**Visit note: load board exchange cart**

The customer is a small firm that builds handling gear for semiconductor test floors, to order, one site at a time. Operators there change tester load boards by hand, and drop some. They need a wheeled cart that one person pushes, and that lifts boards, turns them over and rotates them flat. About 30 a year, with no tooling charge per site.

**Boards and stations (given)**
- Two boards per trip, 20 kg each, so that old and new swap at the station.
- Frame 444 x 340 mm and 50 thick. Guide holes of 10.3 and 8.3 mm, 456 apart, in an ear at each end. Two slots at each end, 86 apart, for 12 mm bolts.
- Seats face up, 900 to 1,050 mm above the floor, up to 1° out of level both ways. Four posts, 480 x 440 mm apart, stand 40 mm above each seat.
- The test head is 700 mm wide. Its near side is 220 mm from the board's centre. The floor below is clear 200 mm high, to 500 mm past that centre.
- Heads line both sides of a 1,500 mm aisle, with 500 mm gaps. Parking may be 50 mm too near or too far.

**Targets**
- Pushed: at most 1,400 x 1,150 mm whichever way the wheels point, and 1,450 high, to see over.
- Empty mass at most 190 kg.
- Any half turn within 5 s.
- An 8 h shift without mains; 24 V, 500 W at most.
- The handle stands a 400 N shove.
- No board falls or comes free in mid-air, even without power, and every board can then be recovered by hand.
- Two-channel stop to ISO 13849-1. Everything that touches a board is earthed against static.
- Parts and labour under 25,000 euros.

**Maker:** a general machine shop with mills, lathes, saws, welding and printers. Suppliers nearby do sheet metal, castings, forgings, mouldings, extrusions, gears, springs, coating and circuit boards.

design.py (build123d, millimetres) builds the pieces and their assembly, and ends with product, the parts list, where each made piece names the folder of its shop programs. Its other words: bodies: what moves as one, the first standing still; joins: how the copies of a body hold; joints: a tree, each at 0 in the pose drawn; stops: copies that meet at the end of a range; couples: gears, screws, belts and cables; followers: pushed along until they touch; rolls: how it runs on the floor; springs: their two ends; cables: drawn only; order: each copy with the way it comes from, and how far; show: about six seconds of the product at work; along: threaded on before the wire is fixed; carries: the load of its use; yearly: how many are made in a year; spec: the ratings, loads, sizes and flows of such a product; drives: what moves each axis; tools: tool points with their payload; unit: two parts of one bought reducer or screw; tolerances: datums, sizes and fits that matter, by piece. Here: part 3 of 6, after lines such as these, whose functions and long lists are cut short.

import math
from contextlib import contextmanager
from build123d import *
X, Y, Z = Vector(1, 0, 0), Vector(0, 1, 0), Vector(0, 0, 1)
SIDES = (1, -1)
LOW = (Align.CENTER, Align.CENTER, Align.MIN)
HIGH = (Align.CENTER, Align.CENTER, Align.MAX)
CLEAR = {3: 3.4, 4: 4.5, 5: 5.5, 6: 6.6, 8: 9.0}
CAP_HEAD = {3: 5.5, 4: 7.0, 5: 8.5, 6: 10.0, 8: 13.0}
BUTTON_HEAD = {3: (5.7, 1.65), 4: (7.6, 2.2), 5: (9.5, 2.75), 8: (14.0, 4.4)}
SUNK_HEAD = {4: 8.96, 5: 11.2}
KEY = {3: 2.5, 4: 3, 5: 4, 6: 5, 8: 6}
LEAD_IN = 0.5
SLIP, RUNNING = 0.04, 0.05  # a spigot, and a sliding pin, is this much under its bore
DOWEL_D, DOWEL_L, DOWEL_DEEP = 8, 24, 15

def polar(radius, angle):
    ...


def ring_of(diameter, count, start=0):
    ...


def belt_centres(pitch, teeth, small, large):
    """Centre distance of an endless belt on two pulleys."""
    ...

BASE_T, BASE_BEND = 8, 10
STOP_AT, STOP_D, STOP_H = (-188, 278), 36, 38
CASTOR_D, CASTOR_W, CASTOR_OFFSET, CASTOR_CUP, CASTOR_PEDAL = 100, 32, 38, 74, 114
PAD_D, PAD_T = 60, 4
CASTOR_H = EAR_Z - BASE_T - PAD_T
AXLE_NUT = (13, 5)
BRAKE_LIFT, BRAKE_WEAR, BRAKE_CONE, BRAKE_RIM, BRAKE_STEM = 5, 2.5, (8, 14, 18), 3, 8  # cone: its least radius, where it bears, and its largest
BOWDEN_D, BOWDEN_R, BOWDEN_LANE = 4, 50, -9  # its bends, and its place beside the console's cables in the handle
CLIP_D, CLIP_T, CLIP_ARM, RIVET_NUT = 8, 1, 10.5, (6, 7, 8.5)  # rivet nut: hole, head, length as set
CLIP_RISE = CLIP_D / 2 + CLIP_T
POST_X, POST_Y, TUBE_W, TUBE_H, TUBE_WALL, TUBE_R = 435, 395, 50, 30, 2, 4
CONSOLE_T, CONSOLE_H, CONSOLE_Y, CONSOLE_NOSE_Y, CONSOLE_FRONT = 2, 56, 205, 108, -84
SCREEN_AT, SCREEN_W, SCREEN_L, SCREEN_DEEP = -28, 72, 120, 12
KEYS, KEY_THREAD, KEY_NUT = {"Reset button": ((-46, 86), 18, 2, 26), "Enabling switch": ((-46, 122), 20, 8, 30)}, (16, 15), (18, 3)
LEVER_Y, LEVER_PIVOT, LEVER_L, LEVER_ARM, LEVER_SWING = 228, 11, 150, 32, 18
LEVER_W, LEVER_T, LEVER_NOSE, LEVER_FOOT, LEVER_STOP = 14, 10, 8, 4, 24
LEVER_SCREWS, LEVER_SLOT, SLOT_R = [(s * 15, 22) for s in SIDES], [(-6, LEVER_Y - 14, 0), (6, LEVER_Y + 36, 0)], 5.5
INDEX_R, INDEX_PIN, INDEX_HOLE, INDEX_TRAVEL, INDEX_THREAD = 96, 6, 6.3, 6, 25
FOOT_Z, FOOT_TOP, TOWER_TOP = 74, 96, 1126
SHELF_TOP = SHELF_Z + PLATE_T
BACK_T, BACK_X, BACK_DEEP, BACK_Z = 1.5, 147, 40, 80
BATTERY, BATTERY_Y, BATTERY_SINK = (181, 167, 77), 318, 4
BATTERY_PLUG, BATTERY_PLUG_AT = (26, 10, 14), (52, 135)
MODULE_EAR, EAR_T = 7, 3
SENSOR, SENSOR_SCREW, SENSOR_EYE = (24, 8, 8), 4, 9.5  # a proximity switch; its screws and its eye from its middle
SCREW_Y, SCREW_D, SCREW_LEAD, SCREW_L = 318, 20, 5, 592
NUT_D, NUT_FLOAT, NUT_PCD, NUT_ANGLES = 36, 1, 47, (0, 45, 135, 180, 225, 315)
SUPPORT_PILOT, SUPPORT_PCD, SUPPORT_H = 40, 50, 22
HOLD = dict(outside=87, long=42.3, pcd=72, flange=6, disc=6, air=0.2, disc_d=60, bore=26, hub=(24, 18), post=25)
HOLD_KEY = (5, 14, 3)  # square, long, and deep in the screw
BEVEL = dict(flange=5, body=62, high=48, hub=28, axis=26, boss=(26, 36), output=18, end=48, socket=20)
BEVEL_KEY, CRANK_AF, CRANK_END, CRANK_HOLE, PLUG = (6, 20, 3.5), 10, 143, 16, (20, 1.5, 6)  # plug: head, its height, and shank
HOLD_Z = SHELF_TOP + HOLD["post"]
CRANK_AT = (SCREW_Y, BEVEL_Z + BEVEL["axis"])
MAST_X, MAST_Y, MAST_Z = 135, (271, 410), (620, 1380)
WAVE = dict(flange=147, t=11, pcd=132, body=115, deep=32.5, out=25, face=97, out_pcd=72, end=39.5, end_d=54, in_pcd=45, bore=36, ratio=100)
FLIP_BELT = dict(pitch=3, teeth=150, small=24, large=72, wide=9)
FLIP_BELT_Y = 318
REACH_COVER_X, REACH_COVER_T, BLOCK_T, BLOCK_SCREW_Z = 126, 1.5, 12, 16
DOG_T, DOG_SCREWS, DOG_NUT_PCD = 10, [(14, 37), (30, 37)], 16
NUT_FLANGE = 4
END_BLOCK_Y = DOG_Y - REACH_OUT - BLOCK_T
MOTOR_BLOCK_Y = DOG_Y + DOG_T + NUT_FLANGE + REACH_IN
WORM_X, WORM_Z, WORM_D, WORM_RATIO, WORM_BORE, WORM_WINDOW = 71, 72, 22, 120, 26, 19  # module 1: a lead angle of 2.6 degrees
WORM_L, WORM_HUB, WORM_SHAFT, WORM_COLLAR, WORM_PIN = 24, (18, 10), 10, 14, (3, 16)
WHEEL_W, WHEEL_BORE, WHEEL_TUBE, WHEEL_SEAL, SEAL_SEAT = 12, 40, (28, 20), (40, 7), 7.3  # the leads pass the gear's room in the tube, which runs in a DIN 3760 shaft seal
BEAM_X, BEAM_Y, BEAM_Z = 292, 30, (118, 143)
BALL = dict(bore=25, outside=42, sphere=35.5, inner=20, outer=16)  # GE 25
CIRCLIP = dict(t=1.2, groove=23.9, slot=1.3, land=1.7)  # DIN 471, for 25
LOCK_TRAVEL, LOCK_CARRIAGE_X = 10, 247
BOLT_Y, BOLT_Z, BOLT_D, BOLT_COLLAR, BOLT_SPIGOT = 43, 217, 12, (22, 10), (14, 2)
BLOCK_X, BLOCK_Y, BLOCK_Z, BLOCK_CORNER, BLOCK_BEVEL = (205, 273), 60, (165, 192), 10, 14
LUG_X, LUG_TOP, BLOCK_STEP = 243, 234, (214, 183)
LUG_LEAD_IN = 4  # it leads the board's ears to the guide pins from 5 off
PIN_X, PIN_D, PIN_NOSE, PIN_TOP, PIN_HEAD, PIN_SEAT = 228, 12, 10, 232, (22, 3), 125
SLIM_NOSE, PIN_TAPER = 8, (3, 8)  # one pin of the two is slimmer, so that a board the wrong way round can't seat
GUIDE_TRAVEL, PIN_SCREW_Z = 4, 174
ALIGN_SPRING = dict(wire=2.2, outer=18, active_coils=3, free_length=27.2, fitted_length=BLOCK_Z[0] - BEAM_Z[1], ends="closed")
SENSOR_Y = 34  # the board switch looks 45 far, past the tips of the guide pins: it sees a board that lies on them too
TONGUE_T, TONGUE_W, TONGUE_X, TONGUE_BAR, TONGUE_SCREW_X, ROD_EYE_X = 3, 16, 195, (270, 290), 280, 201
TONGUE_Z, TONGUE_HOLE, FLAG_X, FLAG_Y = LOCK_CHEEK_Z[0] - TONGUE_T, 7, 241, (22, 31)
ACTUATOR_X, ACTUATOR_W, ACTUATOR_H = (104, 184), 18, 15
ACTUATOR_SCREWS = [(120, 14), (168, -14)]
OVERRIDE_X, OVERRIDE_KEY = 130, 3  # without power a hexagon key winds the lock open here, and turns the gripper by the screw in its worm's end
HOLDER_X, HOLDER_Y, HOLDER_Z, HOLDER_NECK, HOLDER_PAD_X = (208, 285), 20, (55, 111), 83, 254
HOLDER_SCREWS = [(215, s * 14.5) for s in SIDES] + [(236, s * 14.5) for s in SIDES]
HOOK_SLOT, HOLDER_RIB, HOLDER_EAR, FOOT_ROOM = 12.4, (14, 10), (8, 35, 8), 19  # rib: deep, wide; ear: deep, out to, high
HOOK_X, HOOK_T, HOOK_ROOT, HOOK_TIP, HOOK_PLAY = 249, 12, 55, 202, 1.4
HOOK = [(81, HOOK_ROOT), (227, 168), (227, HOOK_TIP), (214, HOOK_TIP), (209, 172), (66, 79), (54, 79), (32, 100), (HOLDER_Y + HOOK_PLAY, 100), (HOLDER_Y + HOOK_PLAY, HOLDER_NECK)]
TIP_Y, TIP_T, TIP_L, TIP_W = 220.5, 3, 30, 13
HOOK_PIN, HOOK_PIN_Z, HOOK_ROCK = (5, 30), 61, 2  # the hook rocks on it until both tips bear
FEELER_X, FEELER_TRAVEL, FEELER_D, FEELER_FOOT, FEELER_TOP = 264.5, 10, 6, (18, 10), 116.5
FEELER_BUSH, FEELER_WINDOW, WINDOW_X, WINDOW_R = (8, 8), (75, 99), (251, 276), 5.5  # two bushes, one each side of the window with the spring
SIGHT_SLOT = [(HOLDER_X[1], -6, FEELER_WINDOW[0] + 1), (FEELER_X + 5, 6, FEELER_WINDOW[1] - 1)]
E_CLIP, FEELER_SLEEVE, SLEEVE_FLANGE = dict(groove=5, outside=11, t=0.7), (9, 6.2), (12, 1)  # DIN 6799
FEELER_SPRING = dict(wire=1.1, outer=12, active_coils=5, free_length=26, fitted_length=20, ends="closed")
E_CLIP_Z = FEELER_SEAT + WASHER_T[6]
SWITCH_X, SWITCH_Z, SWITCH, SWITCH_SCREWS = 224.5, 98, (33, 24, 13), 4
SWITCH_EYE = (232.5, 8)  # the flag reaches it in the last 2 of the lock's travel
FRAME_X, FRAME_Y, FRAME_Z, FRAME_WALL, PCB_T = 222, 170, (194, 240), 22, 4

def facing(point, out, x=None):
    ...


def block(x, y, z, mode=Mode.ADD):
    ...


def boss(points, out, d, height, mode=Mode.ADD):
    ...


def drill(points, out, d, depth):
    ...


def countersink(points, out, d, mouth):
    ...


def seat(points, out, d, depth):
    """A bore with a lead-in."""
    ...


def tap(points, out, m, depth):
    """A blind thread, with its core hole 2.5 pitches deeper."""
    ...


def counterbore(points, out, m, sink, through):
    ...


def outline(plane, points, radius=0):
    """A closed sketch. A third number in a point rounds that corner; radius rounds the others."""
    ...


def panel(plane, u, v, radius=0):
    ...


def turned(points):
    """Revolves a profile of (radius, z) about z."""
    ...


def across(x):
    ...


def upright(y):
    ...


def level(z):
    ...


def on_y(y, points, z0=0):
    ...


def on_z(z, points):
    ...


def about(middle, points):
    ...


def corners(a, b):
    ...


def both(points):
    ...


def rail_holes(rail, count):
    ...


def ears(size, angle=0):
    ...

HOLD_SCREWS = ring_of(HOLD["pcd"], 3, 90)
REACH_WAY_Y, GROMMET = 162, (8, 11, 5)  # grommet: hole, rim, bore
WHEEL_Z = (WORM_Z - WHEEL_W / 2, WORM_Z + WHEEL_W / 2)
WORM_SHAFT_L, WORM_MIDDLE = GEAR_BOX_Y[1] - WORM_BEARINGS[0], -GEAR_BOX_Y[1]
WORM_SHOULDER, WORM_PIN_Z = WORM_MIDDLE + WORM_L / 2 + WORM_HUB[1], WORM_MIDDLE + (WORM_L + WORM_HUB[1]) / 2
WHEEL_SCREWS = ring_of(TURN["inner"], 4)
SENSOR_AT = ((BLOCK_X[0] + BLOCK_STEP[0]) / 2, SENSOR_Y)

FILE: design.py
def make_contact_block():
    (inner, outer), (low, high), lug = BLOCK_X, BLOCK_Z, BLOCK_Y - BOLT_Y
    with BuildPart() as contact:
        half = [(inner, BLOCK_Y - BLOCK_CORNER), (inner + 2 * BLOCK_CORNER, BLOCK_Y), (outer, BLOCK_Y)]
        extrude(outline(level(low), half + [(x, -y) for x, y in half[::-1]]), amount=high - low)
        block((inner, BLOCK_STEP[0]), (-BLOCK_Y, BLOCK_Y), (BLOCK_STEP[1], high), Mode.SUBTRACT)
        for s in SIDES:
            extrude(outline(across(LUG_X), [(s * BLOCK_Y, high), (s * BLOCK_Y, LUG_TOP, lug - 3), (s * (BOLT_Y - lug), LUG_TOP, lug - 3), (s * (BOLT_Y - lug), high)]), amount=outer - LUG_X)
            with BuildSketch(across(LUG_X)):  # the bolt's slot leaves the block its travel
                with Locations((s * BOLT_Y, BOLT_Z + GUIDE_TRAVEL / 2)):
                    SlotCenterToCenter(GUIDE_TRAVEL, BOLT_D + 0.6, rotation=90)
            extrude(amount=outer - LUG_X, mode=Mode.SUBTRACT)
        extrude(outline(upright(0), [(LUG_X, LUG_TOP - LUG_LEAD_IN), (LUG_X + LUG_LEAD_IN, LUG_TOP), (LUG_X, LUG_TOP)]), amount=BLOCK_Y, both=True, mode=Mode.SUBTRACT)
        extrude(outline(upright(0), [(outer - BLOCK_BEVEL, low), (outer, low), (outer, low + BLOCK_BEVEL)]), amount=BLOCK_Y, both=True, mode=Mode.SUBTRACT)
        seat([(PIN_X, 0, low)], -Z, PIN_NOSE, high - low)
        drill([(inner, 0, PIN_SCREW_Z)], -X, 4, PIN_X - inner)
        tap([(SENSOR_AT[0], SENSOR_Y + s * SENSOR_SCREW, BLOCK_STEP[1]) for s in SIDES], Z, 3, 8)
    return contact.part


def make_guide_pin(hole=PIN_NOSE):
    """Slides in the beam, carries the contact block on a set screw, and enters the board's frame. Its head ends the travel both ways."""
    (head, t), (less, long), shank, neck, nose = PIN_HEAD, PIN_TAPER, (PIN_D - RUNNING) / 2, (PIN_NOSE - SLIP) / 2, (hole - 0.1) / 2
    with BuildPart() as pin:
        turned([(0, PIN_SEAT - t), (head / 2, PIN_SEAT - t), (head / 2, PIN_SEAT), (shank, PIN_SEAT), (shank, BLOCK_Z[0]), (neck, BLOCK_Z[0]), (neck, BLOCK_Z[1] - 2), (nose, BLOCK_Z[1] - 1),
                (nose, PIN_TOP - long), ((hole - less) / 2, PIN_TOP), (0, PIN_TOP)])
    return pin.part


def make_slim_guide_pin():
    return make_guide_pin(SLIM_NOSE)


def make_coil(spring):
    with BuildPart() as coil:
        Cylinder(spring["outer"] / 2, spring["fitted_length"], align=LOW)
        Hole(spring["outer"] / 2 - spring["wire"])
    return coil.part


def make_align_spring():
    return make_coil(ALIGN_SPRING)


def make_feeler_spring():
    return make_coil(FEELER_SPRING)


HOLDER_SINK = 6
SWITCH_HOLES = [(SWITCH_X + 1, SWITCH_Z + s * (SWITCH_SCREWS + 2)) for s in SIDES]


BUSH_Z = (FEELER_WINDOW[0] - FEELER_BUSH[1], FEELER_WINDOW[1])


SLOT_X = (HOOK_X - HOOK_SLOT / 2, HOOK_X + HOOK_SLOT / 2)


def make_feeler_holder():
    (inner, outer), (low, high), (rib, leg), (ear, ear_y, ear_h) = HOLDER_X, HOLDER_Z, SLOT_X, HOLDER_EAR
    with BuildPart() as holder:
        (floor, roof), (neck, post), r = FEELER_WINDOW, WINDOW_X, WINDOW_R
        profile = [(inner, high), (inner, HOLDER_NECK), (neck, HOLDER_NECK), (neck, roof, r), (post, roof, r), (post, floor, r), (leg, floor), (leg, low), (outer, low), (outer, high)]
        extrude(outline(upright(0), profile), amount=HOLDER_Y, both=True)
        half = [(leg, ear_y), (leg + ear, ear_y), (leg + ear, HOLDER_Y, 8.5), (outer, HOLDER_Y)]
        extrude(outline(level(low), half + [(p[0], -p[1], *p[2:]) for p in half[::-1]]), amount=ear_h)
        with BuildSketch(level(low)):  # room for the rod's foot
            SlotCenterPoint((leg, 0), (FEELER_X, 0), FOOT_ROOM)
        extrude(amount=BUSH_Z[0] - low, mode=Mode.SUBTRACT)
        block((rib - HOLDER_RIB[0], rib), (-HOLDER_RIB[1] / 2, HOLDER_RIB[1] / 2), (low, HOLDER_NECK))
        drill([(rib, 0, HOOK_PIN_Z)], X, HOOK_PIN[0] + 0.5, HOLDER_RIB[0])  # the pin is driven in through it
        (face, back), *sight = zip(*SIGHT_SLOT)
        extrude(panel(across(back), *sight, r), amount=face - back, mode=Mode.SUBTRACT)
        for s in SIDES:
            block((inner, HOLDER_PAD_X), (s * (TONGUE_W / 2 + 1), s * HOLDER_Y), (high, BEAM_Z[0]))
        seat([(FEELER_X, 0, high)], Z, FEELER_BUSH[0], high - low)
        counterbore(on_z(HOLDER_NECK, HOLDER_SCREWS), -Z, 4, HOLDER_SINK, BEAM_Z[0] - HOLDER_NECK)
        tap(on_y(-HOLDER_Y, SWITCH_HOLES), -Y, 3, 8)
    return holder.part


def make_feeler_hook():
    """Its tips meet the station's posts, which stand 40 above the board's seat; pushed back by 5, it frees the lock."""
    with BuildPart() as hook:
        radii = (6, 10, 0, 0, 10, 8, 8, 3, 0, 0)
        half = [(*p, r) for p, r in zip(HOOK, radii)]
        extrude(outline(across(HOOK_X), half + [(-y, z, r) for y, z, r in half[::-1]]), amount=HOOK_T / 2, both=True)
        drill([(HOOK_X + HOOK_T / 2, 0, HOOK_PIN_Z)], X, HOOK_PIN[0] + 0.3, HOOK_T)
        tap([(HOOK_X, s * TIP_Y, HOOK_TIP) for s in SIDES], Z, 3, 8)
    return hook.part


def make_feeler_tip():
    with BuildPart() as tip:
        extrude(panel(level(0), (HOOK_T / 2 - TIP_L, HOOK_T / 2), (-TIP_W / 2, TIP_W / 2), 2), amount=TIP_T)
        drill([(0, 0, TIP_T)], Z, CLEAR[3], TIP_T)
    return tip.part


def make_feeler_rod(spare=0):
    """Carries the hook on its foot and the spring on its axis; its nose blocks the lock's tongue. spare is left on for grinding."""
    r, (foot, t), groove, wide = (FEELER_D - RUNNING + spare) / 2, FEELER_FOOT, E_CLIP["groove"] / 2, E_CLIP["t"] + 0.05
    low, high = HOOK_PIN_Z - t / 2, HOOK_PIN_Z + t / 2
    with BuildPart() as rod:
        turned([(0, low), (foot / 2, low), (foot / 2, high), (r, high), (r, E_CLIP_Z - 0.05), (groove, E_CLIP_Z - 0.05), (groove, E_CLIP_Z - 0.05 + wide), (r, E_CLIP_Z - 0.05 + wide), (r, FEELER_TOP - 1), (r - 1, FEELER_TOP), (0, FEELER_TOP)])
        drill([(foot, 0, HOOK_PIN_Z)], X, HOOK_PIN[0], 2 * foot)
    return rod.part


# Bought parts, to their catalogue sizes

def socket(top, af, deep, at=(0, 0)):
    with BuildSketch(level(top)) as key:
        with Locations(at):
            RegularPolygon(af / 2, 6, major_radius=False)
    extrude(key.sketch, amount=-deep, mode=Mode.SUBTRACT)


def make_cap_screw(m, length):
    r = CAP_HEAD[m] / 2
    with BuildPart() as screw:
        turned([(0, -length), (m / 2, -length), (m / 2, 0), (r, 0), (r, 0.9 * m), (r - 0.1 * m, m), (0, m)])
        socket(m, KEY[m], m / 2)
    return screw.part

def make_button_screw(m, length):
    d, h = BUTTON_HEAD[m]
    with BuildPart() as screw:
        turned([(0, -length), (m / 2, -length), (m / 2, 0), (d / 2, 0), (d / 2, 0.2 * h), (0.4 * d, 0.7 * h), (0.26 * d, h), (0, h)])
        socket(h, 0.62 * m, h / 2)
    return screw.part


def make_sunk_screw(m, length):
    r = SUNK_HEAD[m] / 2
    with BuildPart() as screw:
        turned([(0, -length), (m / 2, -length), (m / 2, m / 2 - r), (r, 0), (0, 0)])
        socket(0, 0.62 * m, 0.4 * m)
    return screw.part


def make_set_screw(length):
    with BuildPart() as screw:
        Cylinder(2, length, align=HIGH)
        socket(0, 2, 2.5)
    return screw.part


def make_ring(outside, bore, length):
    with BuildPart() as ring:
        Cylinder(outside / 2, length, align=LOW)
        if bore:
            Hole(bore / 2)
    return ring.part


def make_shaft_seal():
    """The air side lies on z = 0; the lip is drawn as it sits on the shaft."""
    r, h, w = WHEEL_TUBE[0] / 2, (WHEEL_SEAL[0] - WHEEL_TUBE[0]) / 2, WHEEL_SEAL[1]
    ring = [(0.93, 0), (1, 0.1), (1, 0.9), (0.93, 1), (0.76, 1), (0.72, 0.95), (0.72, 0.28)]
    lip = [(0.3, 0.28), (0.25, 0.42), (0.3, 0.56), (0.3, 0.76), (0.36, 0.8), (0.36, 0.88), (0.3, 0.95), (0.23, 0.95), (0, 0.72), (0.205, 0.28), (0.22, 0)]
    with BuildPart() as seal:
        with BuildSketch(Plane.XZ):
            with BuildLine():
                Polyline(*[(r + a * h, b * w) for a, b in ring], *[(r + a * w, b * w) for a, b in lip], close=True)
            make_face()
            with Locations((r + 0.34 * w, 0.66 * w)):
                Circle(0.07 * w)  # the garter spring
        revolve(axis=Axis.Z)
    return seal.part


def make_standoff(m, af, length, stud):
    with BuildPart() as post:
        with BuildSketch():
            RegularPolygon(af / 2, 6, major_radius=False)
        extrude(amount=length)
        Cylinder(m / 2, stud, align=HIGH)
        drill([(0, 0, length)], Z, m, min(length - 1.5, 10))
    return post.part


def make_rivet_nut():
    """Drawn as set, without its fold behind the wall."""
    hole, head, long = RIVET_NUT
    with BuildPart() as nut:
        turned([(2.35, 0), (head / 2, 0), (hole / 2, -LEAD_IN), (hole / 2, -long), (2, -long), (2, -TUBE_WALL), (2.35, -TUBE_WALL)])
    return nut.part


def make_cable_clip():
    """Origin under its screw; the cable runs along y."""
    r = CLIP_RISE
    with BuildPart() as clip:
        block((-CLIP_ARM, 5), (-5, 5), (0, 2 * CLIP_T))
        boss([(-CLIP_ARM, -5, r)], Y, 2 * r, 10)
        drill([(-CLIP_ARM, 5, r)], Y, CLIP_D, 10)
        drill([(0, 0, 2 * CLIP_T)], Z, CLEAR[4], 2 * CLIP_T)
    return clip.part


def make_ball_ring(inside):
    """The inner or the outer ring of the spherical plain bearing, about its middle."""
    with BuildPart() as ring:
        if inside:
            Sphere(BALL["sphere"] / 2)
            Box(50, 50, BALL["inner"], mode=Mode.INTERSECT)
            Hole(BALL["bore"] / 2)
        else:
            Cylinder(BALL["outside"] / 2, BALL["outer"])
            Sphere(BALL["sphere"] / 2 + 0.03, mode=Mode.SUBTRACT)
    return ring.part


def make_circlip():
    r = CIRCLIP["groove"] / 2
    with BuildPart() as clip:
        with BuildSketch():
            with Locations((0, 0.6)):
                Circle(r + 2.4)
            with Locations((0, -r - 1.6)):
                Rectangle(12.2, 5)
            Circle(r, mode=Mode.SUBTRACT)
            with Locations((0, -r)):
                Rectangle(4.2, 12, mode=Mode.SUBTRACT)
            with Locations(*[(s * 4.1, -r - 2) for s in SIDES]):
                Circle(1, mode=Mode.SUBTRACT)
        extrude(amount=CIRCLIP["t"])
    return clip.part


def make_e_clip():
    """Open towards +x."""
    with BuildPart() as clip:
        add(make_ring(E_CLIP["outside"], E_CLIP["groove"], E_CLIP["t"]))
        block((0, E_CLIP["outside"]), (-2.05, 2.05), (0, E_CLIP["t"]), Mode.SUBTRACT)
    return clip.part


def make_dowel():
    with BuildPart() as dowel:
        Cylinder(DOWEL_D / 2, DOWEL_L, align=LOW)
        chamfer(dowel.edges().filter_by(GeomType.CIRCLE), 0.8)
    return dowel.part


CUP_H, FORK_T, STEM_L = 7, 2.5, BASE_T + PAD_T
HEAD_END = -CUP_H - FORK_T - 4
AXLE = (CASTOR_OFFSET, 0, CASTOR_D / 2 - CASTOR_H)


def make_castor_head():
    r = CASTOR_CUP / 2
    with BuildPart() as head:
        turned([(0, STEM_L), (5, STEM_L), (6, STEM_L - 1), (6, 0), (r - 3, 0), (r, -3), (r, -CUP_H), (8, -CUP_H), (8, -CUP_H - FORK_T - 0.4), (14, -CUP_H - FORK_T - 0.4), (14, HEAD_END), (0, HEAD_END)])
    return head.part


def make_hollow_castor_head():
    """It guides the brake pad, and the cable's sheath stops in its stem; the spring is left out."""
    with BuildPart() as head:
        add(make_castor_head())
        drill([(0, 0, HEAD_END)], -Z, BRAKE_STEM + 0.1, -HEAD_END)
        drill([(0, 0, STEM_L)], Z, BOWDEN_D + 0.4, STEM_L)
    return head.part


def make_castor_fork(pedal):
    top, gap, (x, _, z), r = -CUP_H - 0.2, CASTOR_W / 2 + 2, AXLE, CASTOR_CUP / 2
    with BuildPart() as fork:
        turned([(8.1, top), (r, top), (r, top - 10), (r - 12, top - 32), (r - 12 - FORK_T, top - 32), (r - FORK_T, top - 10), (r - FORK_T, top - FORK_T), (8.1, top - FORK_T)])
        extrude(outline(upright(0), [(-r - 1, top - 12), (10, top - 40), (-r - 1, top - 40)]), amount=r, both=True, mode=Mode.SUBTRACT)
        block((-6, 2 * r), (-gap, gap), (top - FORK_T, z), Mode.SUBTRACT)
        leg = [(-20, top - 1), (48, top - 6), (48, top - 34), (x + 14, z - 14, 13), (x - 8, z - 14, 13), (4, top - 42), (-20, top - 24)]
        for s in SIDES:
            extrude(outline(upright(s * (gap + FORK_T / 2)), [(*p[:2], p[2] if len(p) > 2 else 0) for p in leg]), amount=FORK_T / 2, both=True)
            with BuildSketch(Plane((x, s * (gap + FORK_T), z), x_dir=X, z_dir=Y * s)):
                RegularPolygon(AXLE_NUT[0] / 2, 6, major_radius=False)
            extrude(amount=AXLE_NUT[1])
        boss([(x, -gap, z)], Y, 8, 2 * gap)
        if pedal:
            extrude(outline(upright(0), [(44, top - 6), (70, top - 5), (78, top - 12), (CASTOR_PEDAL - 10, top - 6, 8), (CASTOR_PEDAL, top - 18, 3), (CASTOR_PEDAL - 18, top - 26, 8), (62, top - 19), (44, top - 14)]), amount=gap + FORK_T, both=True)
    return fork.part


def make_braked_fork():
    return make_castor_fork(True)


def make_plain_fork():
    return make_castor_fork(False)


def make_castor_wheel():
    r, w = CASTOR_D / 2, CASTOR_W / 2
    half = [(4.1, w + 1.8), (11, w + 1.8), (13, w - 5), (r - 16, w - 5), (r - 13, w), (r, w, 9)]
    with BuildPart() as wheel:
        revolve(outline(Plane(AXLE, x_dir=X, z_dir=Z), half + [(p[0], -p[1], *p[2:]) for p in half[::-1]]), axis=Axis(AXLE, Y))
    return wheel.part


def make_swivel_stop():
    with BuildPart() as stop:
        turned([(0, -BASE_T), (4, -BASE_T), (4, 0), (STOP_D / 2, 0), (STOP_D / 2, STOP_H, 2), (0, STOP_H)])
    return stop.part


def make_brake_pad():
    """Drawn on the tread."""
    (inner, bears, outer), stem = BRAKE_CONE, BRAKE_STEM / 2
    slope = math.asin((CASTOR_OFFSET - bears) / (CASTOR_D / 2))
    low, high = [AXLE[2] + CASTOR_D / 2 * math.cos(slope) + (r - bears) * math.tan(slope) for r in (inner, outer)]
    with BuildPart() as pad:
        turned([(0, low), (inner, low), (outer, high), (outer, high + BRAKE_RIM), (stem, high + BRAKE_RIM), (stem, -BRAKE_LIFT), (0, -BRAKE_LIFT)])
    return pad.part


LEVER_NIPPLE = about((0, LEVER_PIVOT), [polar(LEVER_ARM, LEVER_SWING / 2 - 90)])[0]
# The pads end the lever's rise; its slot leaves it room for their wear
LEVER_SPARE = math.radians(LEVER_SWING * (0.5 + BRAKE_WEAR / BRAKE_LIFT))
LEVER_REST = round(LEVER_PIVOT * math.tan(LEVER_SPARE) + LEVER_NOSE / 2 / math.cos(LEVER_SPARE), 1)


def make_lever_bracket():
    """Origin on the bar's top, under the pivot. Its finger reaches into the tube and stops the left cable's sheath."""
    w, nipple_z = LEVER_NOSE / 2, LEVER_NIPPLE[1]
    with BuildPart() as bracket:
        extrude(panel(level(0), (-21, 21), (-18, LEVER_STOP + 16), 4), amount=LEVER_FOOT)
        block((-w - 0.5, w + 0.5), (-12, LEVER_REST), (0, LEVER_FOOT), Mode.SUBTRACT)
        block((-w, w), (LEVER_STOP, LEVER_STOP + 8), (nipple_z - 5, LEVER_PIVOT - LEVER_T / 2))
        for s in SIDES:
            extrude(outline(across(s * (LEVER_W / 2 + 0.2)), [(-10, 0), (10, 0), (7, LEVER_PIVOT + 7, 6), (-7, LEVER_PIVOT + 7, 6)]), amount=s * 3, dir=X)
        boss([(-LEVER_W / 2 - 0.2, 0, LEVER_PIVOT)], X, 5, LEVER_W + 0.4)
        drill(on_z(LEVER_FOOT, LEVER_SCREWS), Z, CLEAR[4], LEVER_FOOT)
        drill([(0, LEVER_STOP + 8, nipple_z)], Y, BOWDEN_D + 0.4, 8)
    return bracket.part


def make_brake_lever():
    """Drawn let go. The right cable's sheath stops on its nose."""
    pivot = Plane((0, 0, LEVER_PIVOT), x_dir=Y, z_dir=X)
    with BuildPart() as lever:
        extrude(panel(pivot.rotated((LEVER_SWING, 0, 0)), (-LEVER_T / 2, LEVER_L), (-LEVER_T / 2, LEVER_T / 2), 4), amount=LEVER_W / 2, both=True)
        extrude(panel(pivot.rotated((LEVER_SWING / 2, 0, 0)), (-4, 4), (-LEVER_ARM - 3.5, 0), 3), amount=LEVER_NOSE / 2, both=True)
        drill([(LEVER_W / 2, 0, LEVER_PIVOT)], X, 5.1, LEVER_W)
        drill([(0, LEVER_NIPPLE[0] + LEVER_NOSE, LEVER_NIPPLE[1])], Y, 2, 2 * LEVER_NOSE)
    return lever.part


def make_screen():
    with BuildPart() as screen:
        extrude(panel(level(0), (-SCREEN_W / 2 - 3, SCREEN_W / 2 + 3), (-SCREEN_L / 2 - 3, SCREEN_L / 2 + 3), 4), amount=2)
        extrude(panel(level(0), (0.2 - SCREEN_W / 2, SCREEN_W / 2 - 0.2), (0.2 - SCREEN_L / 2, SCREEN_L / 2 - 0.2), 2), amount=-SCREEN_DEEP)
        extrude(panel(level(2), (6 - SCREEN_W / 2, SCREEN_W / 2 - 6), (9 - SCREEN_L / 2, SCREEN_L / 2 - 9)), amount=-0.5, mode=Mode.SUBTRACT)
        for s in SIDES:  # catches behind the panel
            extrude(outline(across(-20), [(s * (SCREEN_L / 2 - 1), -CONSOLE_T), (s * (SCREEN_L / 2 + 0.6), -CONSOLE_T), (s * (SCREEN_L / 2 - 1), -8)]), amount=10, both=True)
    return screen.part


def make_stop_collar():
    with BuildPart() as collar:
        turned([(6.1, -13), (11, -13), (11, 0), (14.5, 0), (14.5, 9), (11.5, 11), (11.5, 19), (6.1, 19)])
    return collar.part


def make_stop_head():
    with BuildPart() as head:
        turned([(0, 0), (6, 0), (6, 19), (12, 19), (15, 26), (15, 34, 3), (0, 35)])
    return head.part


def make_stop_contacts():
    """The fixing ring and two contact blocks."""
    with BuildPart() as contacts:
        boss([(0, 0, -CONSOLE_T)], -Z, 29, 12)
        block((-10, 10), (-19, 19), (-14, -47))
        drill([(0, 0, -CONSOLE_T)], Z, 22, 11.5)
    return contacts.part


def make_panel_key(name):
    """A push button for a 16 mm hole."""
    (_, head, rise, deep), (d, long) = KEYS[name], KEY_THREAD
    with BuildPart() as key:
        turned([(0, rise + 0.3), (head / 2 - 3, rise + 0.3), (head / 2 - 3, rise), (head / 2, rise, 0.8), (head / 2, 0), (d / 2, 0), (d / 2, -long), (d / 2 - 1, -long), (d / 2 - 1, -deep), (0, -deep)])
    return key.part


def make_roller_outer(ring):
    p, b, v = ring["rollers"] / 2 + 0.25, ring["width"], ring["width"] / 4
    with BuildPart() as outer:
        turned([(p, 0), (ring["outside"] / 2, 0), (ring["outside"] / 2, b), (p, b), (p, b / 2 + v), (p + v, b / 2), (p, b / 2 - v)])
        points = on_z(b, ring_of(ring["outer"], ring["count"], ring["start"]))
        drill(points, Z, CLEAR[ring["m"]], b)
        drill(points, Z, CAP_HEAD[ring["m"]] + 1, ring["sink"])
    return outer.part


def make_roller_inner(ring):
    """The row of crossed rollers is drawn as a ridge on this ring."""
    p, b, v = ring["rollers"] / 2, ring["width"], ring["width"] / 4
    with BuildPart() as inner:
        turned([(ring["bore"] / 2, 0), (p - 0.25, 0), (p - 0.25, b / 2 - v), (p, b / 2 - v), (p + v, b / 2), (p, b / 2 + v), (p - 0.25, b / 2 + v), (p - 0.25, b), (ring["bore"] / 2, b)])
        drill(on_z(b, ring_of(ring["inner"], ring["count"], ring["start"])), Z, ring["m"], b)
    return inner.part


def make_plunger_body():
    with BuildPart() as body:
        Cylinder(6, INDEX_THREAD, align=HIGH)
        with BuildSketch():
            RegularPolygon(8.5, 6, major_radius=False)
        extrude(amount=9)
        Hole(INDEX_PIN / 2 + 0.03)
    return body.part


def make_plunger_pin():
    tip, r = -INDEX_THREAD - INDEX_TRAVEL, INDEX_PIN / 2 - 0.02
    with BuildPart() as pin:
        turned([(0, tip), (r - 0.5, tip), (r, tip + 0.5), (r, 9), (7, 9), (7, 17), (12.5, 22), (12.5, 27, 2), (0, 28)])
    return pin.part


def rail_section(rail, play):
    w, n, h = rail["w"] / 2 + play, rail["waist"] / 2 + play, rail["h"]
    half = [(w, 0), (w, h * 0.45), (n, h * 0.58), (n, h * 0.68), (w, h * 0.8), (w, h * 0.95 + play), (w - h * 0.05, h + play)]
    return outline(Plane.YZ, half + [(-y, z) for y, z in half[::-1]])


def make_rail(rail, length, count):
    with BuildPart() as bar:
        extrude(rail_section(rail, 0), amount=length / 2, both=True)
        points = [(x, 0, rail["h"]) for x in rail_holes(rail, count)]
        drill(points, Z, rail["hole"], rail["h"])
        drill(points, Z, rail["head"], rail["sink"])
    return bar.part


def make_carriage(rail):
    w = rail["wide"] / 2
    with BuildPart() as carriage:
        block((-rail["block"] / 2, rail["block"] / 2), (-w, w), (rail["gap"], rail["top"]))
        block((-rail["long"] / 2, rail["long"] / 2), (0.5 - w, w - 0.5), (rail["gap"], rail["top"] - 1))
        extrude(rail_section(rail, 0.05), amount=rail["long"], both=True, mode=Mode.SUBTRACT)
        drill(on_z(rail["top"], corners(rail["bx"], rail["by"])), Z, rail["m"], rail["deep"])
    return carriage.part


JOURNAL, DRIVE_END = (15, 40 + HOLD["hub"][1]), (12, 28)
SHOULDER_Z = SHELF_TOP + SUPPORT_H + HOLD["hub"][1]
KEY_AT = (JOURNAL[0] / 2 - HOLD_KEY[2], 0, -HOLD["hub"][1] / 2)
BEVEL_KEY_AT = (SCREW_D / 2 - BEVEL_KEY[2], 0, CRANK_AT[1] - SHOULDER_Z)


def make_ball_screw():
    """Origin on the shoulder that stands on the brake's hub and, through it, on the fixed bearing. Its thread begins above the bevel gearbox."""
    (j, long), (d, end) = JOURNAL, DRIVE_END
    with BuildPart() as screw:
        turned([(0, -long - end), (d / 2, -long - end), (d / 2, -long), (j / 2, -long), (j / 2, 0), (SCREW_D / 2, 0), (SCREW_D / 2, SCREW_L - 1), (SCREW_D / 2 - 1, SCREW_L), (0, SCREW_L)])
        block((d / 2 - 1, d), (-d, d), (-long - end, -long), Mode.SUBTRACT)
        for at, size in ((KEY_AT, HOLD_KEY), (BEVEL_KEY_AT, BEVEL_KEY)):
            with Locations(facing(at, X, Z)):
                add(make_parallel_key(size), mode=Mode.SUBTRACT)
    return screw.part


def make_parallel_key(size):
    """DIN 6885 A."""
    with BuildPart() as key:
        with BuildSketch():
            SlotOverall(size[1], size[0])
        extrude(amount=size[0])
    return key.part


def make_screw_brake():
    """The magnet with its springs and armature, and the flange that they press the disc on; origin under the flange."""
    r, bore, flange, gap = HOLD["outside"] / 2, HOLD["bore"] / 2, HOLD["flange"], HOLD["disc"] + HOLD["air"]
    with BuildPart() as brake:
        turned([(bore, 0), (r, 0), (r, flange), (bore, flange)])
        turned([(bore, flange + gap), (r, flange + gap), (r, HOLD["long"] - 1), (r - 1, HOLD["long"]), (bore, HOLD["long"])])
        boss(on_z(flange, HOLD_SCREWS), Z, 8, gap)
        drill(on_z(HOLD["long"], HOLD_SCREWS), Z, CLEAR[4], HOLD["long"])
    return brake.part


def make_screw_brake_disc():
    """The lined disc on its splined hub; origin as the brake's."""
    (hub, long), low, key = HOLD["hub"], SHELF_TOP + SUPPORT_H - HOLD_Z, HOLD_KEY[0] / 2 + 0.02
    with BuildPart() as disc:
        boss([(0, 0, low)], Z, hub, long)
        boss([(0, 0, HOLD["flange"] + HOLD["air"] / 2)], Z, HOLD["disc_d"], HOLD["disc"])
        drill([(0, 0, low)], -Z, JOURNAL[0], long)
        block((0, KEY_AT[0] + HOLD_KEY[0] + 0.3), (-key, key), (low, low + long), Mode.SUBTRACT)
    return disc.part


def make_bevel_case():
    """Origin under its flange; the output looks along +x."""
    (d, out), z = BEVEL["boss"], BEVEL["axis"]
    with BuildPart() as case:
        Cylinder(HOLD["outside"] / 2, BEVEL["flange"], align=LOW)
        Cylinder(BEVEL["body"] / 2, BEVEL["high"], align=LOW)
        boss([(0, 0, z)], X, d, out)
        drill([(out, 0, z)], X, BEVEL["output"] + 0.2, out)
        drill([(0, 0, 0)], -Z, BEVEL["hub"] + 0.2, BEVEL["high"])
        drill(on_z(0, HOLD_SCREWS), -Z, CLEAR[4], BEVEL["flange"])
    return case.part


def make_bevel_hub():
    """The hollow shaft, which slides on the ball screw's key; origin as the case's."""
    key = BEVEL_KEY[0] / 2 + 0.02
    with BuildPart() as hub:
        boss([(0, 0, 1)], Z, BEVEL["hub"], BEVEL["high"] - 1)
        drill([(0, 0, 0)], -Z, SCREW_D + SLIP, BEVEL["high"])
        block((0, BEVEL_KEY_AT[0] + BEVEL_KEY[0] + 0.3), (-key, key), (0, BEVEL["high"]), Mode.SUBTRACT)
    return hub.part


CRANK_START, CRANK_SET_SCREW = BEVEL["end"] - BEVEL["socket"], BEVEL["end"] - 6


def make_bevel_output():
    """Origin on the ball screw's axis; it runs along z, and has a hexagon socket."""
    start, r = BEVEL["hub"] / 2 + 0.5, BEVEL["output"] / 2
    with BuildPart() as output:
        boss([(0, 0, start)], Z, 2 * r, BEVEL["end"] - start)
        socket(BEVEL["end"], CRANK_AF + SLIP, BEVEL["socket"])
        drill([(0, r, CRANK_SET_SCREW)], Y, 4, r)
    return output.part


def make_blanking_plug():
    """Drawn over its ribs; origin under its head."""
    (head, t, long), r = PLUG, (CRANK_HOLE + 0.06) / 2
    with BuildPart() as plug:
        turned([(0, t), (head / 2, t, 1), (head / 2, 0), (r, 0), (r, 1 - long), (r - 0.5, -long), (r - 1.5, -long), (r - 1.5, 0), (0, 0)])
    return plug.part


def make_ball_nut():
    with BuildPart() as nut:
        Cylinder(29, 10, align=HIGH)
        Box(60, 44, 30, mode=Mode.INTERSECT)
        Cylinder((NUT_D - 0.02) / 2, 41, align=LOW)
        Hole(SCREW_D / 2 + 0.2)
        drill(on_z(0, [polar(NUT_PCD / 2, a) for a in NUT_ANGLES]), Z, CLEAR[6], 10)
    return nut.part


def make_support_housing():
    with BuildPart() as housing:
        extrude(panel(level(0), (-26, 26), (-26, 26), 8), amount=SUPPORT_H - 1)
        Cylinder((SUPPORT_PILOT - 0.02) / 2, 10, align=HIGH)
        Hole(12.1)
        counterbore(on_z(SUPPORT_H - 1, ring_of(SUPPORT_PCD, 4, 45)), Z, 5, 6, SUPPORT_H)
    return housing.part


def make_support_inner():
    """The inner rings of the paired bearings, with their spacers."""
    return make_ring(24, JOURNAL[0], SUPPORT_H + 10)


def make_servo_case(motor):
    """Origin on the flange; the shaft points to -z."""
    f = motor["flange"] / 2
    with BuildPart() as case:
        extrude(panel(level(0), (-f, f), (-f, f), 4), amount=7)
        Cylinder(motor["body"] / 2, motor["long"], align=LOW)
        Cylinder((motor["pilot"] - 0.03) / 2, 3, align=HIGH)
        drill([(0, 0, -3)], -Z, motor["shaft"] + 0.1, motor["long"] - 10)
        drill(on_z(7, ring_of(motor["pcd"], 4, 45)), Z, CLEAR[motor["m"]], 7)
    return case.part


def make_flat_motor(motor):
    """Origin on its face; the shaft points to -z."""
    with BuildPart() as case:
        Cylinder(motor["body"] / 2, motor["long"], align=LOW)
        Cylinder((motor["pilot"] - 0.03) / 2, 3, align=HIGH)
        drill([(0, 0, -3)], -Z, motor["shaft"] + 0.1, motor["long"] - 10)
        drill(on_z(0, ring_of(motor["pcd"], 3)), -Z, motor["m"], 9)
    return case.part


def make_motor_shaft(d, out, inside, flat, key=0):
    with BuildPart() as shaft:
        boss([(0, 0, -out)], Z, d, out + inside)
        block((d / 2 - 1, d), (-d, d), (-out, flat - out), Mode.SUBTRACT)
        if key:
            socket(key - out, key, key)
    return shaft.part


def pitch_radius(belt, wheel):
    return belt[wheel] * belt["pitch"] / (2 * math.pi)


def make_pulley(belt, wheel, bore, hub):
    """HTD pulley, origin in the middle of its teeth, hub towards +z."""
    p, face = belt["pitch"], belt["wide"] / 2 + 1
    r = pitch_radius(belt, wheel) - 0.115 * p
    with BuildPart() as pulley:
        with BuildSketch():
            Circle(r)
            with PolarLocations(r, belt[wheel]):
                Polygon((0.3, 0.34 * p), (-0.44 * p, 0.2 * p), (-0.44 * p, -0.2 * p), (0.3, -0.34 * p), align=None, mode=Mode.SUBTRACT)
        extrude(amount=face, both=True)
        for s in SIDES:
            boss([(0, 0, s * face)], Z * s, 2 * r + p, 1.5)
        if hub:
            boss([(0, 0, face)], Z, bore + 12, hub + 1.5)
            with BuildSketch() as flat:  # the bore has the shaft's flat
                Circle(bore / 2)
                with Locations((bore - 1, 0)):
                    Rectangle(bore, bore, mode=Mode.SUBTRACT)
            extrude(amount=40, both=True, mode=Mode.SUBTRACT)
            drill([(bore / 2 + 6, 0, face + 1.5 + hub / 2)], X, 4, 7)
        else:
            Hole(bore / 2)
    return pulley.part


def make_input_pulley():
    with BuildPart() as pulley:
        add(make_pulley(FLIP_BELT, "large", WAVE["bore"], 0))
        boss([(0, 0, 7)], Z, WAVE["end_d"], FLIP_BELT_Y - 7 - MAST_Y[0] - WAVE["end"])
        Hole(WAVE["bore"] / 2)
        drill(on_z(-7, ring_of(WAVE["in_pcd"], 6)), -Z, CLEAR[4], 20)
        drill(on_z(-7, ring_of(WAVE["in_pcd"], 6)), -Z, 7.5, 2.5)
    return pulley.part


def belt_point(belt, s, out):
    """s along the pitch line from the top of the small pulley at the origin, towards the large one on +x; out from that line."""
    r1, r2, c = pitch_radius(belt, "small"), pitch_radius(belt, "large"), belt_centres(belt["pitch"], belt["teeth"], belt["small"], belt["large"])
    a = math.asin((r2 - r1) / c)
    run, top = c * math.cos(a), math.pi / 2 + a
    if s < run:
        return (r1 + out) * math.cos(top) + s * math.cos(a), (r1 + out) * math.sin(top) + s * math.sin(a)
    if (s := s - run) < 2 * top * r2:
        return c + (r2 + out) * math.cos(top - s / r2), (r2 + out) * math.sin(top - s / r2)
    if (s := s - 2 * top * r2) < run:
        return c + (r2 + out) * math.cos(top) - s * math.cos(a), -(r2 + out) * math.sin(top) + s * math.sin(a)
    return (r1 + out) * math.cos(-top - (s - run) / r1), (r1 + out) * math.sin(-top - (s - run) / r1)


def belt_phases(belt):
    """How far the small and the large pulley are turned, so that their grooves take the belt's teeth."""
    c = belt_centres(belt["pitch"], belt["teeth"], belt["small"], belt["large"])
    small = belt_point(belt, (belt["teeth"] - 1.5) * belt["pitch"], 0)
    large = belt_point(belt, (belt["teeth"] // 2 - 0.5) * belt["pitch"], 0)
    return math.degrees(math.atan2(small[1], small[0])), math.degrees(math.atan2(large[1], large[0] - c))


def make_belt(belt):
    p, c = belt["pitch"], belt_centres(belt["pitch"], belt["teeth"], belt["small"], belt["large"])
    tooth = [(-0.3, -0.11), (-0.17, -0.5), (0.17, -0.5), (0.3, -0.11)]
    with BuildPart() as band:
        with BuildSketch():
            r1, r2 = pitch_radius(belt, "small") + 0.24 * p, pitch_radius(belt, "large") + 0.24 * p
            top = 90 + math.degrees(math.asin((r2 - r1) / c))
            a, b = polar(r1, top), about((c, 0), [polar(r2, top)])[0]
            with BuildLine():
                Line(a, b)
                ThreePointArc(b, (c + r2, 0), (b[0], -b[1]))
                Line((b[0], -b[1]), (a[0], -a[1]))
                ThreePointArc((a[0], -a[1]), (-r1, 0), a)
            make_face()
            Polygon(*[belt_point(belt, (k + 0.5 + u) * p, h * p) for k in range(belt["teeth"]) for u, h in tooth][::-1], align=None, mode=Mode.SUBTRACT)
        extrude(amount=belt["wide"] / 2, both=True)
    return band.part


def make_wave_housing():
    """Origin on the flange's seat; the output looks along +z."""
    r, face, end = WAVE["body"] / 2 - 0.01, WAVE["face"] / 2 + 0.2, WAVE["end_d"] / 2 + 0.2
    with BuildPart() as housing:
        turned([(end, -WAVE["deep"]), (r, -WAVE["deep"]), (r, 0), (WAVE["flange"] / 2, 0), (WAVE["flange"] / 2, WAVE["t"]), (r, WAVE["t"]), (r, WAVE["out"] - 4), (face, WAVE["out"] - 4), (face, 8), (end, 8)])
        drill(on_z(WAVE["t"], ring_of(WAVE["pcd"], 12)), Z, CLEAR[5], WAVE["t"])
    return housing.part


def make_wave_output():
    with BuildPart() as output:
        turned([(22.2, 8.2), (WAVE["face"] / 2 - 0.02, 8.2), (WAVE["face"] / 2 - 0.02, WAVE["out"]), (22.2, WAVE["out"])])
        drill(on_z(WAVE["out"], ring_of(WAVE["out_pcd"], 12)), Z, 5, 8)
    return output.part


def make_wave_input():
    with BuildPart() as shaft:
        turned([(WAVE["bore"] / 2, -WAVE["end"]), (WAVE["end_d"] / 2, -WAVE["end"]), (WAVE["end_d"] / 2, 8), (22, 8), (22, WAVE["out"] - 1), (WAVE["bore"] / 2, WAVE["out"] - 1)])
        drill(on_z(-WAVE["end"], ring_of(WAVE["in_pcd"], 6)), -Z, 4, 5)
    return shaft.part


def make_module(size):
    """An electrical unit in its case, with two screw ears and a row of terminals."""
    long, wide, high = size
    with BuildPart() as module:
        extrude(panel(level(0), (-long / 2, long / 2), (-wide / 2, wide / 2), 2), amount=high)
        extrude(panel(level(0), (-long / 2 - 2 * MODULE_EAR + 2, long / 2 + 2 * MODULE_EAR - 2), (-8, 8), 2), amount=EAR_T)
        block((6 - long / 2, long / 2 - 6), (wide / 2 - 6, wide / 2), (high - 8, high), Mode.SUBTRACT)
        drill(on_z(EAR_T, ears(size)), Z, CLEAR[4], EAR_T)
    return module.part


def make_battery():
    (x, z), (wide, deep, high) = BATTERY_PLUG_AT, BATTERY_PLUG
    with BuildPart() as battery:
        Box(*BATTERY, align=LOW)
        fillet(battery.edges().filter_by(Axis.Z), 6)
        with Locations((x, (BATTERY[1] + deep) / 2, z - FOOT_TOP + BATTERY_SINK)):
            Box(wide, deep, high)  # its keyed plug
    return battery.part


def make_panel_part(hole, rim, rise, deep):
    """A round switch or socket that snaps into a panel of the rear cover's thickness."""
    r = hole / 2 - 0.1
    with BuildPart() as part:
        turned([(0, rise), (rim / 2 - 3, rise), (rim / 2 - 3, 2), (rim / 2, 2), (rim / 2, 0), (r, 0), (r, -BACK_T), (r + 0.5, -BACK_T), (r - 0.5, -6), (r - 0.5, -deep), (0, -deep)])
    return part.part


def make_sensor():
    with BuildPart() as sensor:
        Box(*SENSOR, align=LOW)
        drill([(s * SENSOR_SCREW, 0, SENSOR[2]) for s in SIDES], Z, CLEAR[3], SENSOR[2])
        drill([(s * SENSOR_SCREW, 0, SENSOR[2]) for s in SIDES], Z, 6, 3)
        drill([(SENSOR_EYE, 0, SENSOR[2])], Z, 4, 0.1)
    return sensor.part


def make_safety_switch():
    with BuildPart() as switch:
        extrude(panel(upright(-HOLDER_Y), (SWITCH_X - SWITCH[0] / 2, SWITCH_X + SWITCH[0] / 2), (SWITCH_Z - SWITCH[1] / 2, SWITCH_Z + SWITCH[1] / 2), 1.5), amount=SWITCH[2])
        counterbore(on_y(-HOLDER_Y - SWITCH[2], SWITCH_HOLES), -Y, 3, 3.5, SWITCH[2])
        drill([(SWITCH_EYE[0], -HOLDER_Y - SWITCH[2] / 2, SWITCH_Z + SWITCH[1] / 2)], Z, SWITCH_EYE[1], 0.1)
    return switch.part


def make_gland(wall):
    """M16 gland; origin on the wall's outside."""
    with BuildPart() as gland:
        with BuildSketch():
            RegularPolygon(10, 6, major_radius=False)
        extrude(amount=5)
        turned([(0, -wall), (8, -wall), (8, 5), (9, 5), (9, 18, 4), (0, 18)])
        Hole(4.6)
    return gland.part


def make_grommet():
    (hole, rim, bore), t = GROMMET, REACH_COVER_T
    with BuildPart() as grommet:
        turned([(bore / 2, -1.5), (rim / 2, -1.5), (rim / 2, 0), (hole / 2, 0), (hole / 2, t), (rim / 2, t), (rim / 2, t + 1.5), (bore / 2, t + 1.5)])
    return grommet.part


def make_grooved_pin(d, length):
    """Drawn over its ridges."""
    with BuildPart() as pin:
        Cylinder((d + 0.06) / 2, length, align=LOW)
    return pin.part


def make_thin_nut(m, af, t):
    with BuildPart() as nut:
        with BuildSketch():
            RegularPolygon(af / 2, 6, major_radius=False)
        extrude(amount=t)
        Hole(m / 2)
    return nut.part


def make_feeler_sleeve():
    """The spring stands on its flange, and its end stops the feeler."""
    (outside, bore), (flange, t) = FEELER_SLEEVE, SLEEVE_FLANGE
    with BuildPart() as sleeve:
        Cylinder(flange / 2, t, align=LOW)
        boss([(0, 0, t)], Z, outside, FEELER_SPRING["fitted_length"] - FEELER_TRAVEL)
        Hole(bore / 2)
    return sleeve.part


def make_gear_motor(d, long, pilot, shaft, screws):
    """Origin on the face; the shaft points to -z."""
    with BuildPart() as case:
        turned([(shaft / 2 + 0.05, -2), (pilot / 2 - 0.02, -2), (pilot / 2 - 0.02, 0), (d / 2, 0), (d / 2, 0.35 * long), (d / 2 - 0.5, 0.35 * long), (d / 2 - 0.5, long - 1), (d / 2 - 1.5, long), (0, long), (0, 20), (shaft / 2 + 0.05, 20)])
        drill(on_z(0, screws), -Z, 3, 5)
    return case.part


REACH_SCREW_L = MOTOR_BLOCK_Y + BLOCK_T - END_BLOCK_Y - 1


def make_reach_screw():
    with BuildPart() as screw:
        turned([(0, 19), (3, 19), (3, -3), (4, -3), (4, BLOCK_T - REACH_SCREW_L - 0.5), (2.97, BLOCK_T - REACH_SCREW_L - 0.5), (2.97, -REACH_SCREW_L), (0, -REACH_SCREW_L)])
    return screw.part


def make_reach_nut():
    with BuildPart() as nut:
        turned([(4.1, -DOG_T + 0.5), (5.1, -DOG_T + 0.5), (5.1, 0), (11.5, 0), (11.5, NUT_FLANGE), (4.1, NUT_FLANGE)])
        points = on_z(NUT_FLANGE, ring_of(DOG_NUT_PCD, 2, 90))
        drill(points, Z, CLEAR[3], NUT_FLANGE)
        drill(points, Z, 6, 2)
    return nut.part


def make_worm_wheel():
    """A plain stock wheel, drawn at its pitch circle."""
    with BuildPart() as wheel:
        boss([(0, 0, WHEEL_Z[0])], Z, 2 * WORM_X - WORM_D - 0.4, WHEEL_W)
        drill([(0, 0, WHEEL_Z[1])], Z, WHEEL_BORE, WHEEL_W)
        drill(on_z(WHEEL_Z[1], WHEEL_SCREWS), Z, CLEAR[5], WHEEL_W)
    return wheel.part


def make_worm():
    """A bored stock worm with a hub, drawn at its pitch circle; simplified. Origin as its shaft's."""
    with BuildPart() as worm:
        boss([(0, 0, WORM_MIDDLE - WORM_L / 2)], Z, WORM_D, WORM_L)
        boss([(0, 0, WORM_SHOULDER)], -Z, *WORM_HUB)
        drill([(0, 0, WORM_SHOULDER)], Z, WORM_SHAFT + 0.02, WORM_L + WORM_HUB[1])
        drill([(WORM_HUB[0] / 2, 0, WORM_PIN_Z)], X, WORM_PIN[0], WORM_HUB[0])
    return worm.part


ROD_Z, ROD_D = BEAM_Z[0] - ACTUATOR_H / 2 - 1, 8


def make_actuator_case():
    with BuildPart() as case:
        extrude(panel(across(ACTUATOR_X[0]), (-ACTUATOR_W / 2, ACTUATOR_W / 2), (BEAM_Z[0] - ACTUATOR_H, BEAM_Z[0]), 2), amount=ACTUATOR_X[1] - ACTUATOR_X[0])
        for x, y in ACTUATOR_SCREWS:
            block((x - 5, x + 5), (0, y + math.copysign(4, y)), (BEAM_Z[0] - EAR_T, BEAM_Z[0]))
        drill(on_z(BEAM_Z[0], ACTUATOR_SCREWS), Z, CLEAR[3], EAR_T)
        drill([(ACTUATOR_X[1], 0, ROD_Z)], X, ROD_D + 0.1, 30 + LOCK_TRAVEL)
        socket(BEAM_Z[0] - ACTUATOR_H + OVERRIDE_KEY, OVERRIDE_KEY, OVERRIDE_KEY, (OVERRIDE_X, 0))
    return case.part

def make_actuator_rod():
    with BuildPart() as rod:
        boss([(ACTUATOR_X[1] - 30, 0, ROD_Z)], X, ROD_D, ROD_EYE_X + 5 - ACTUATOR_X[1] + 30)
        block((TONGUE_X - 0.5, ROD_EYE_X + 6), (-ROD_D, ROD_D), (TONGUE_Z, BEAM_Z[0]), Mode.SUBTRACT)
        drill([(ROD_EYE_X, 0, TONGUE_Z)], Z, 3, ROD_D)
    return rod.part


# The load board: the cart's load

CATCH_Y, CATCH_SCREW, GRIP_SCREWS, SOCKET_SCREWS = 132, 14, (48, 7.5), 25


def make_board_frame():
    (low, high), w = FRAME_Z, FRAME_WALL
    with BuildPart() as frame:
        extrude(panel(level(low), (-FRAME_X, FRAME_X), (-FRAME_Y, FRAME_Y), 6), amount=high - low)
        extrude(panel(level(low + 18), (-FRAME_X - 5, FRAME_X + 5), (-FRAME_Y - 5, FRAME_Y + 5)) - panel(level(low + 18), (2 - FRAME_X, FRAME_X - 2), (2 - FRAME_Y, FRAME_Y - 2), 4), amount=3, mode=Mode.SUBTRACT)
        for x in (-1, 0, 1):
            for s in SIDES:
                middle = x * (2 * FRAME_X - w) / 3
                extrude(panel(level(low), (middle - 62, middle + 62), (s * 8, s * (FRAME_Y - w)), 10), amount=high - low, mode=Mode.SUBTRACT)
        for s, nose in zip(SIDES, (PIN_NOSE, SLIM_NOSE)):
            block((s * (BLOCK_X[0] - 1), s * (LUG_X - 1)), (-BLOCK_Y, BLOCK_Y), (BLOCK_Z[1], high))
            drill([(s * PIN_X, 0, high)], Z, nose + 3, high - BLOCK_Z[1] - 8)  # a short guide, which a tilted pin can enter
            drill([(s * PIN_X, 0, high)], Z, nose + 0.3, high)
            countersink([(s * PIN_X, 0, BLOCK_Z[1])], -Z, nose + 0.3, nose + 3)
            with BuildSketch(across(s * LUG_X)):  # slots, so that the bolts go in and out freely over the blocks' whole travel
                with Locations(*both([(BOLT_Y, BOLT_Z + GUIDE_TRAVEL / 2)])):
                    SlotCenterToCenter(GUIDE_TRAVEL, BOLT_D + 1, rotation=90)
            extrude(amount=-s * (LOCK_TRAVEL + 3), mode=Mode.SUBTRACT)
            boss([(x, s * FRAME_Y, high - 12) for x in (-150, -60, 60, 150)], Y * s, 16, 6)
            drill([(s * FRAME_X, y, low + 2 + CATCH_SCREW) for y in (-CATCH_Y, CATCH_Y)], X * s, 4, 12)
            drill([(x, s * FRAME_Y, low + 1 + GRIP_SCREWS[1]) for x in (-GRIP_SCREWS[0], GRIP_SCREWS[0])], Y * s, 3, 8)
            drill([(s * SOCKET_SCREWS, 0, low)], -Z, 3, 8)
    return frame.part


def make_board_card():
    with BuildPart() as card:
        extrude(panel(level(FRAME_Z[0]), (-FRAME_X, FRAME_X), (-FRAME_Y, FRAME_Y), 6), amount=-PCB_T)
        for s in SIDES:
            block((s * (BLOCK_X[0] - 3), s * FRAME_X), (-BLOCK_Y - 3, BLOCK_Y + 3), (0, FRAME_Z[0]), Mode.SUBTRACT)
            drill([(s * SOCKET_SCREWS, 0, FRAME_Z[0])], Z, CLEAR[3], PCB_T)
    return card.part


def make_board_socket():
    with BuildPart() as part:
        block((-30, 30), (-30, 8), (0, -10))
        block((-20, 20), (-24, 2), (-10, -20))
        drill([(s * SOCKET_SCREWS, 0, 0) for s in SIDES], Z, CLEAR[3], 10)
    return part.part


def make_board_catch():
    """A docking fitting on the frame's side; origin on that side."""
    with BuildPart() as catch:
        extrude(outline(level(0), [(0, -22), (26, -22), (26, 22), (0, 22)]), amount=6)
        block((0, 26), (-11, 11), (6, 28))
        block((18, 40), (-11, 11), (24, 44))
        drill([(40, 0, 34)], X, 8, 12)
        drill([(26, 0, CATCH_SCREW)], X, CLEAR[4], 26)
    return catch.part


def make_board_handle():
    with BuildPart() as handle:
        extrude(panel(upright(0), (-58, 58), (0, 15), 3), amount=4)
        drill([(s * GRIP_SCREWS[0], 0, GRIP_SCREWS[1]) for s in SIDES], Y, CLEAR[3], 4)
    return handle.part


# The cart, put together in order. Set screws, castor stems and all screws on parts that turn or slide get a medium threadlocker.

PLACES, BODIES, JOINS, JOINTS = {}, {"base": []}, [], []
ORDER = []
benches, screw_sizes = [ORDER], {}
HERE = Location()


def turn(place, way):
    return [round(v, 6) for v in (place * Pos(*way)).position - place.position]


def spot(place, point):
    return [round(v, 4) for v in (place * Pos(*point)).position]


def copy(piece, body, place):
    PLACES.setdefault(piece, []).append(place)
    name = f"{piece}-{len(PLACES[piece])}"
    BODIES.setdefault(body, []).append(name)
    return name


def step(names, way, travel=120):
    benches[-1].append({"put": names, "from": list(way), "travel": travel})


def put(piece, body, place=HERE, way=Z, travel=120):
    """Adds one copy, which comes from way in its own coordinates."""
    name = copy(piece, body, place)
    step([name], turn(place, way), travel)
    return name


def unit(parts, place, way=Z, travel=120):
    """The parts of one bought unit, as (piece, body), go in together."""
    names = [copy(piece, body, place) for piece, body in parts]
    step(names, turn(place, way), travel)
    return names


def screws(kind, m, length, body, points, out, frame=HERE, sink=0):
    piece = f"{kind} screw M{m}x{length}"
    screw_sizes[piece] = (kind, m, length)
    names = [copy(piece, body, frame * facing(Vector(p) - Vector(out) * sink, out)) for p in points]
    step(names, turn(frame, out), length + sink + 8)
    return names


@contextmanager
def bench(name, way, travel):
    """What is put inside is built aside, and then goes in as one."""
    benches.append(steps := [])
    yield
    benches.pop()
    benches[-1].append({"group": name, "steps": steps})
    step([f"@{name}"], way, travel)


def joint(name, kind, on, moves, at, axis, limits=None, **more):
    JOINTS.append({"name": name, "type": kind, "on": on, "moves": moves, "at": list(at), "axis": list(axis), **({"range": list(limits)} if limits else {}), **more})


def module(piece, body, size, point, out, frame=HERE, x=None):
    place = frame * facing(point, out, x)
    put(piece, body, place)
    screws("Cap", 4, 12, body, on_z(EAR_T, ears(size)), Z, place)


def clip(post, length, body, place):
    """A cable clip on a standoff; the cable passes on the side of -x."""
    put(post, body, place, Z, 30)
    put("Cable clip", body, place * Pos(0, 0, length), Z, 30)
    screws("Button", 4, 8, body, [(0, 0, length + 2 * CLIP_T)], Z, place)


def washers(piece, body, points, out, frame=HERE, sink=0):
    step([copy(piece, body, frame * facing(Vector(p) - Vector(out) * sink, out)) for p in points], turn(frame, out), sink + 20)
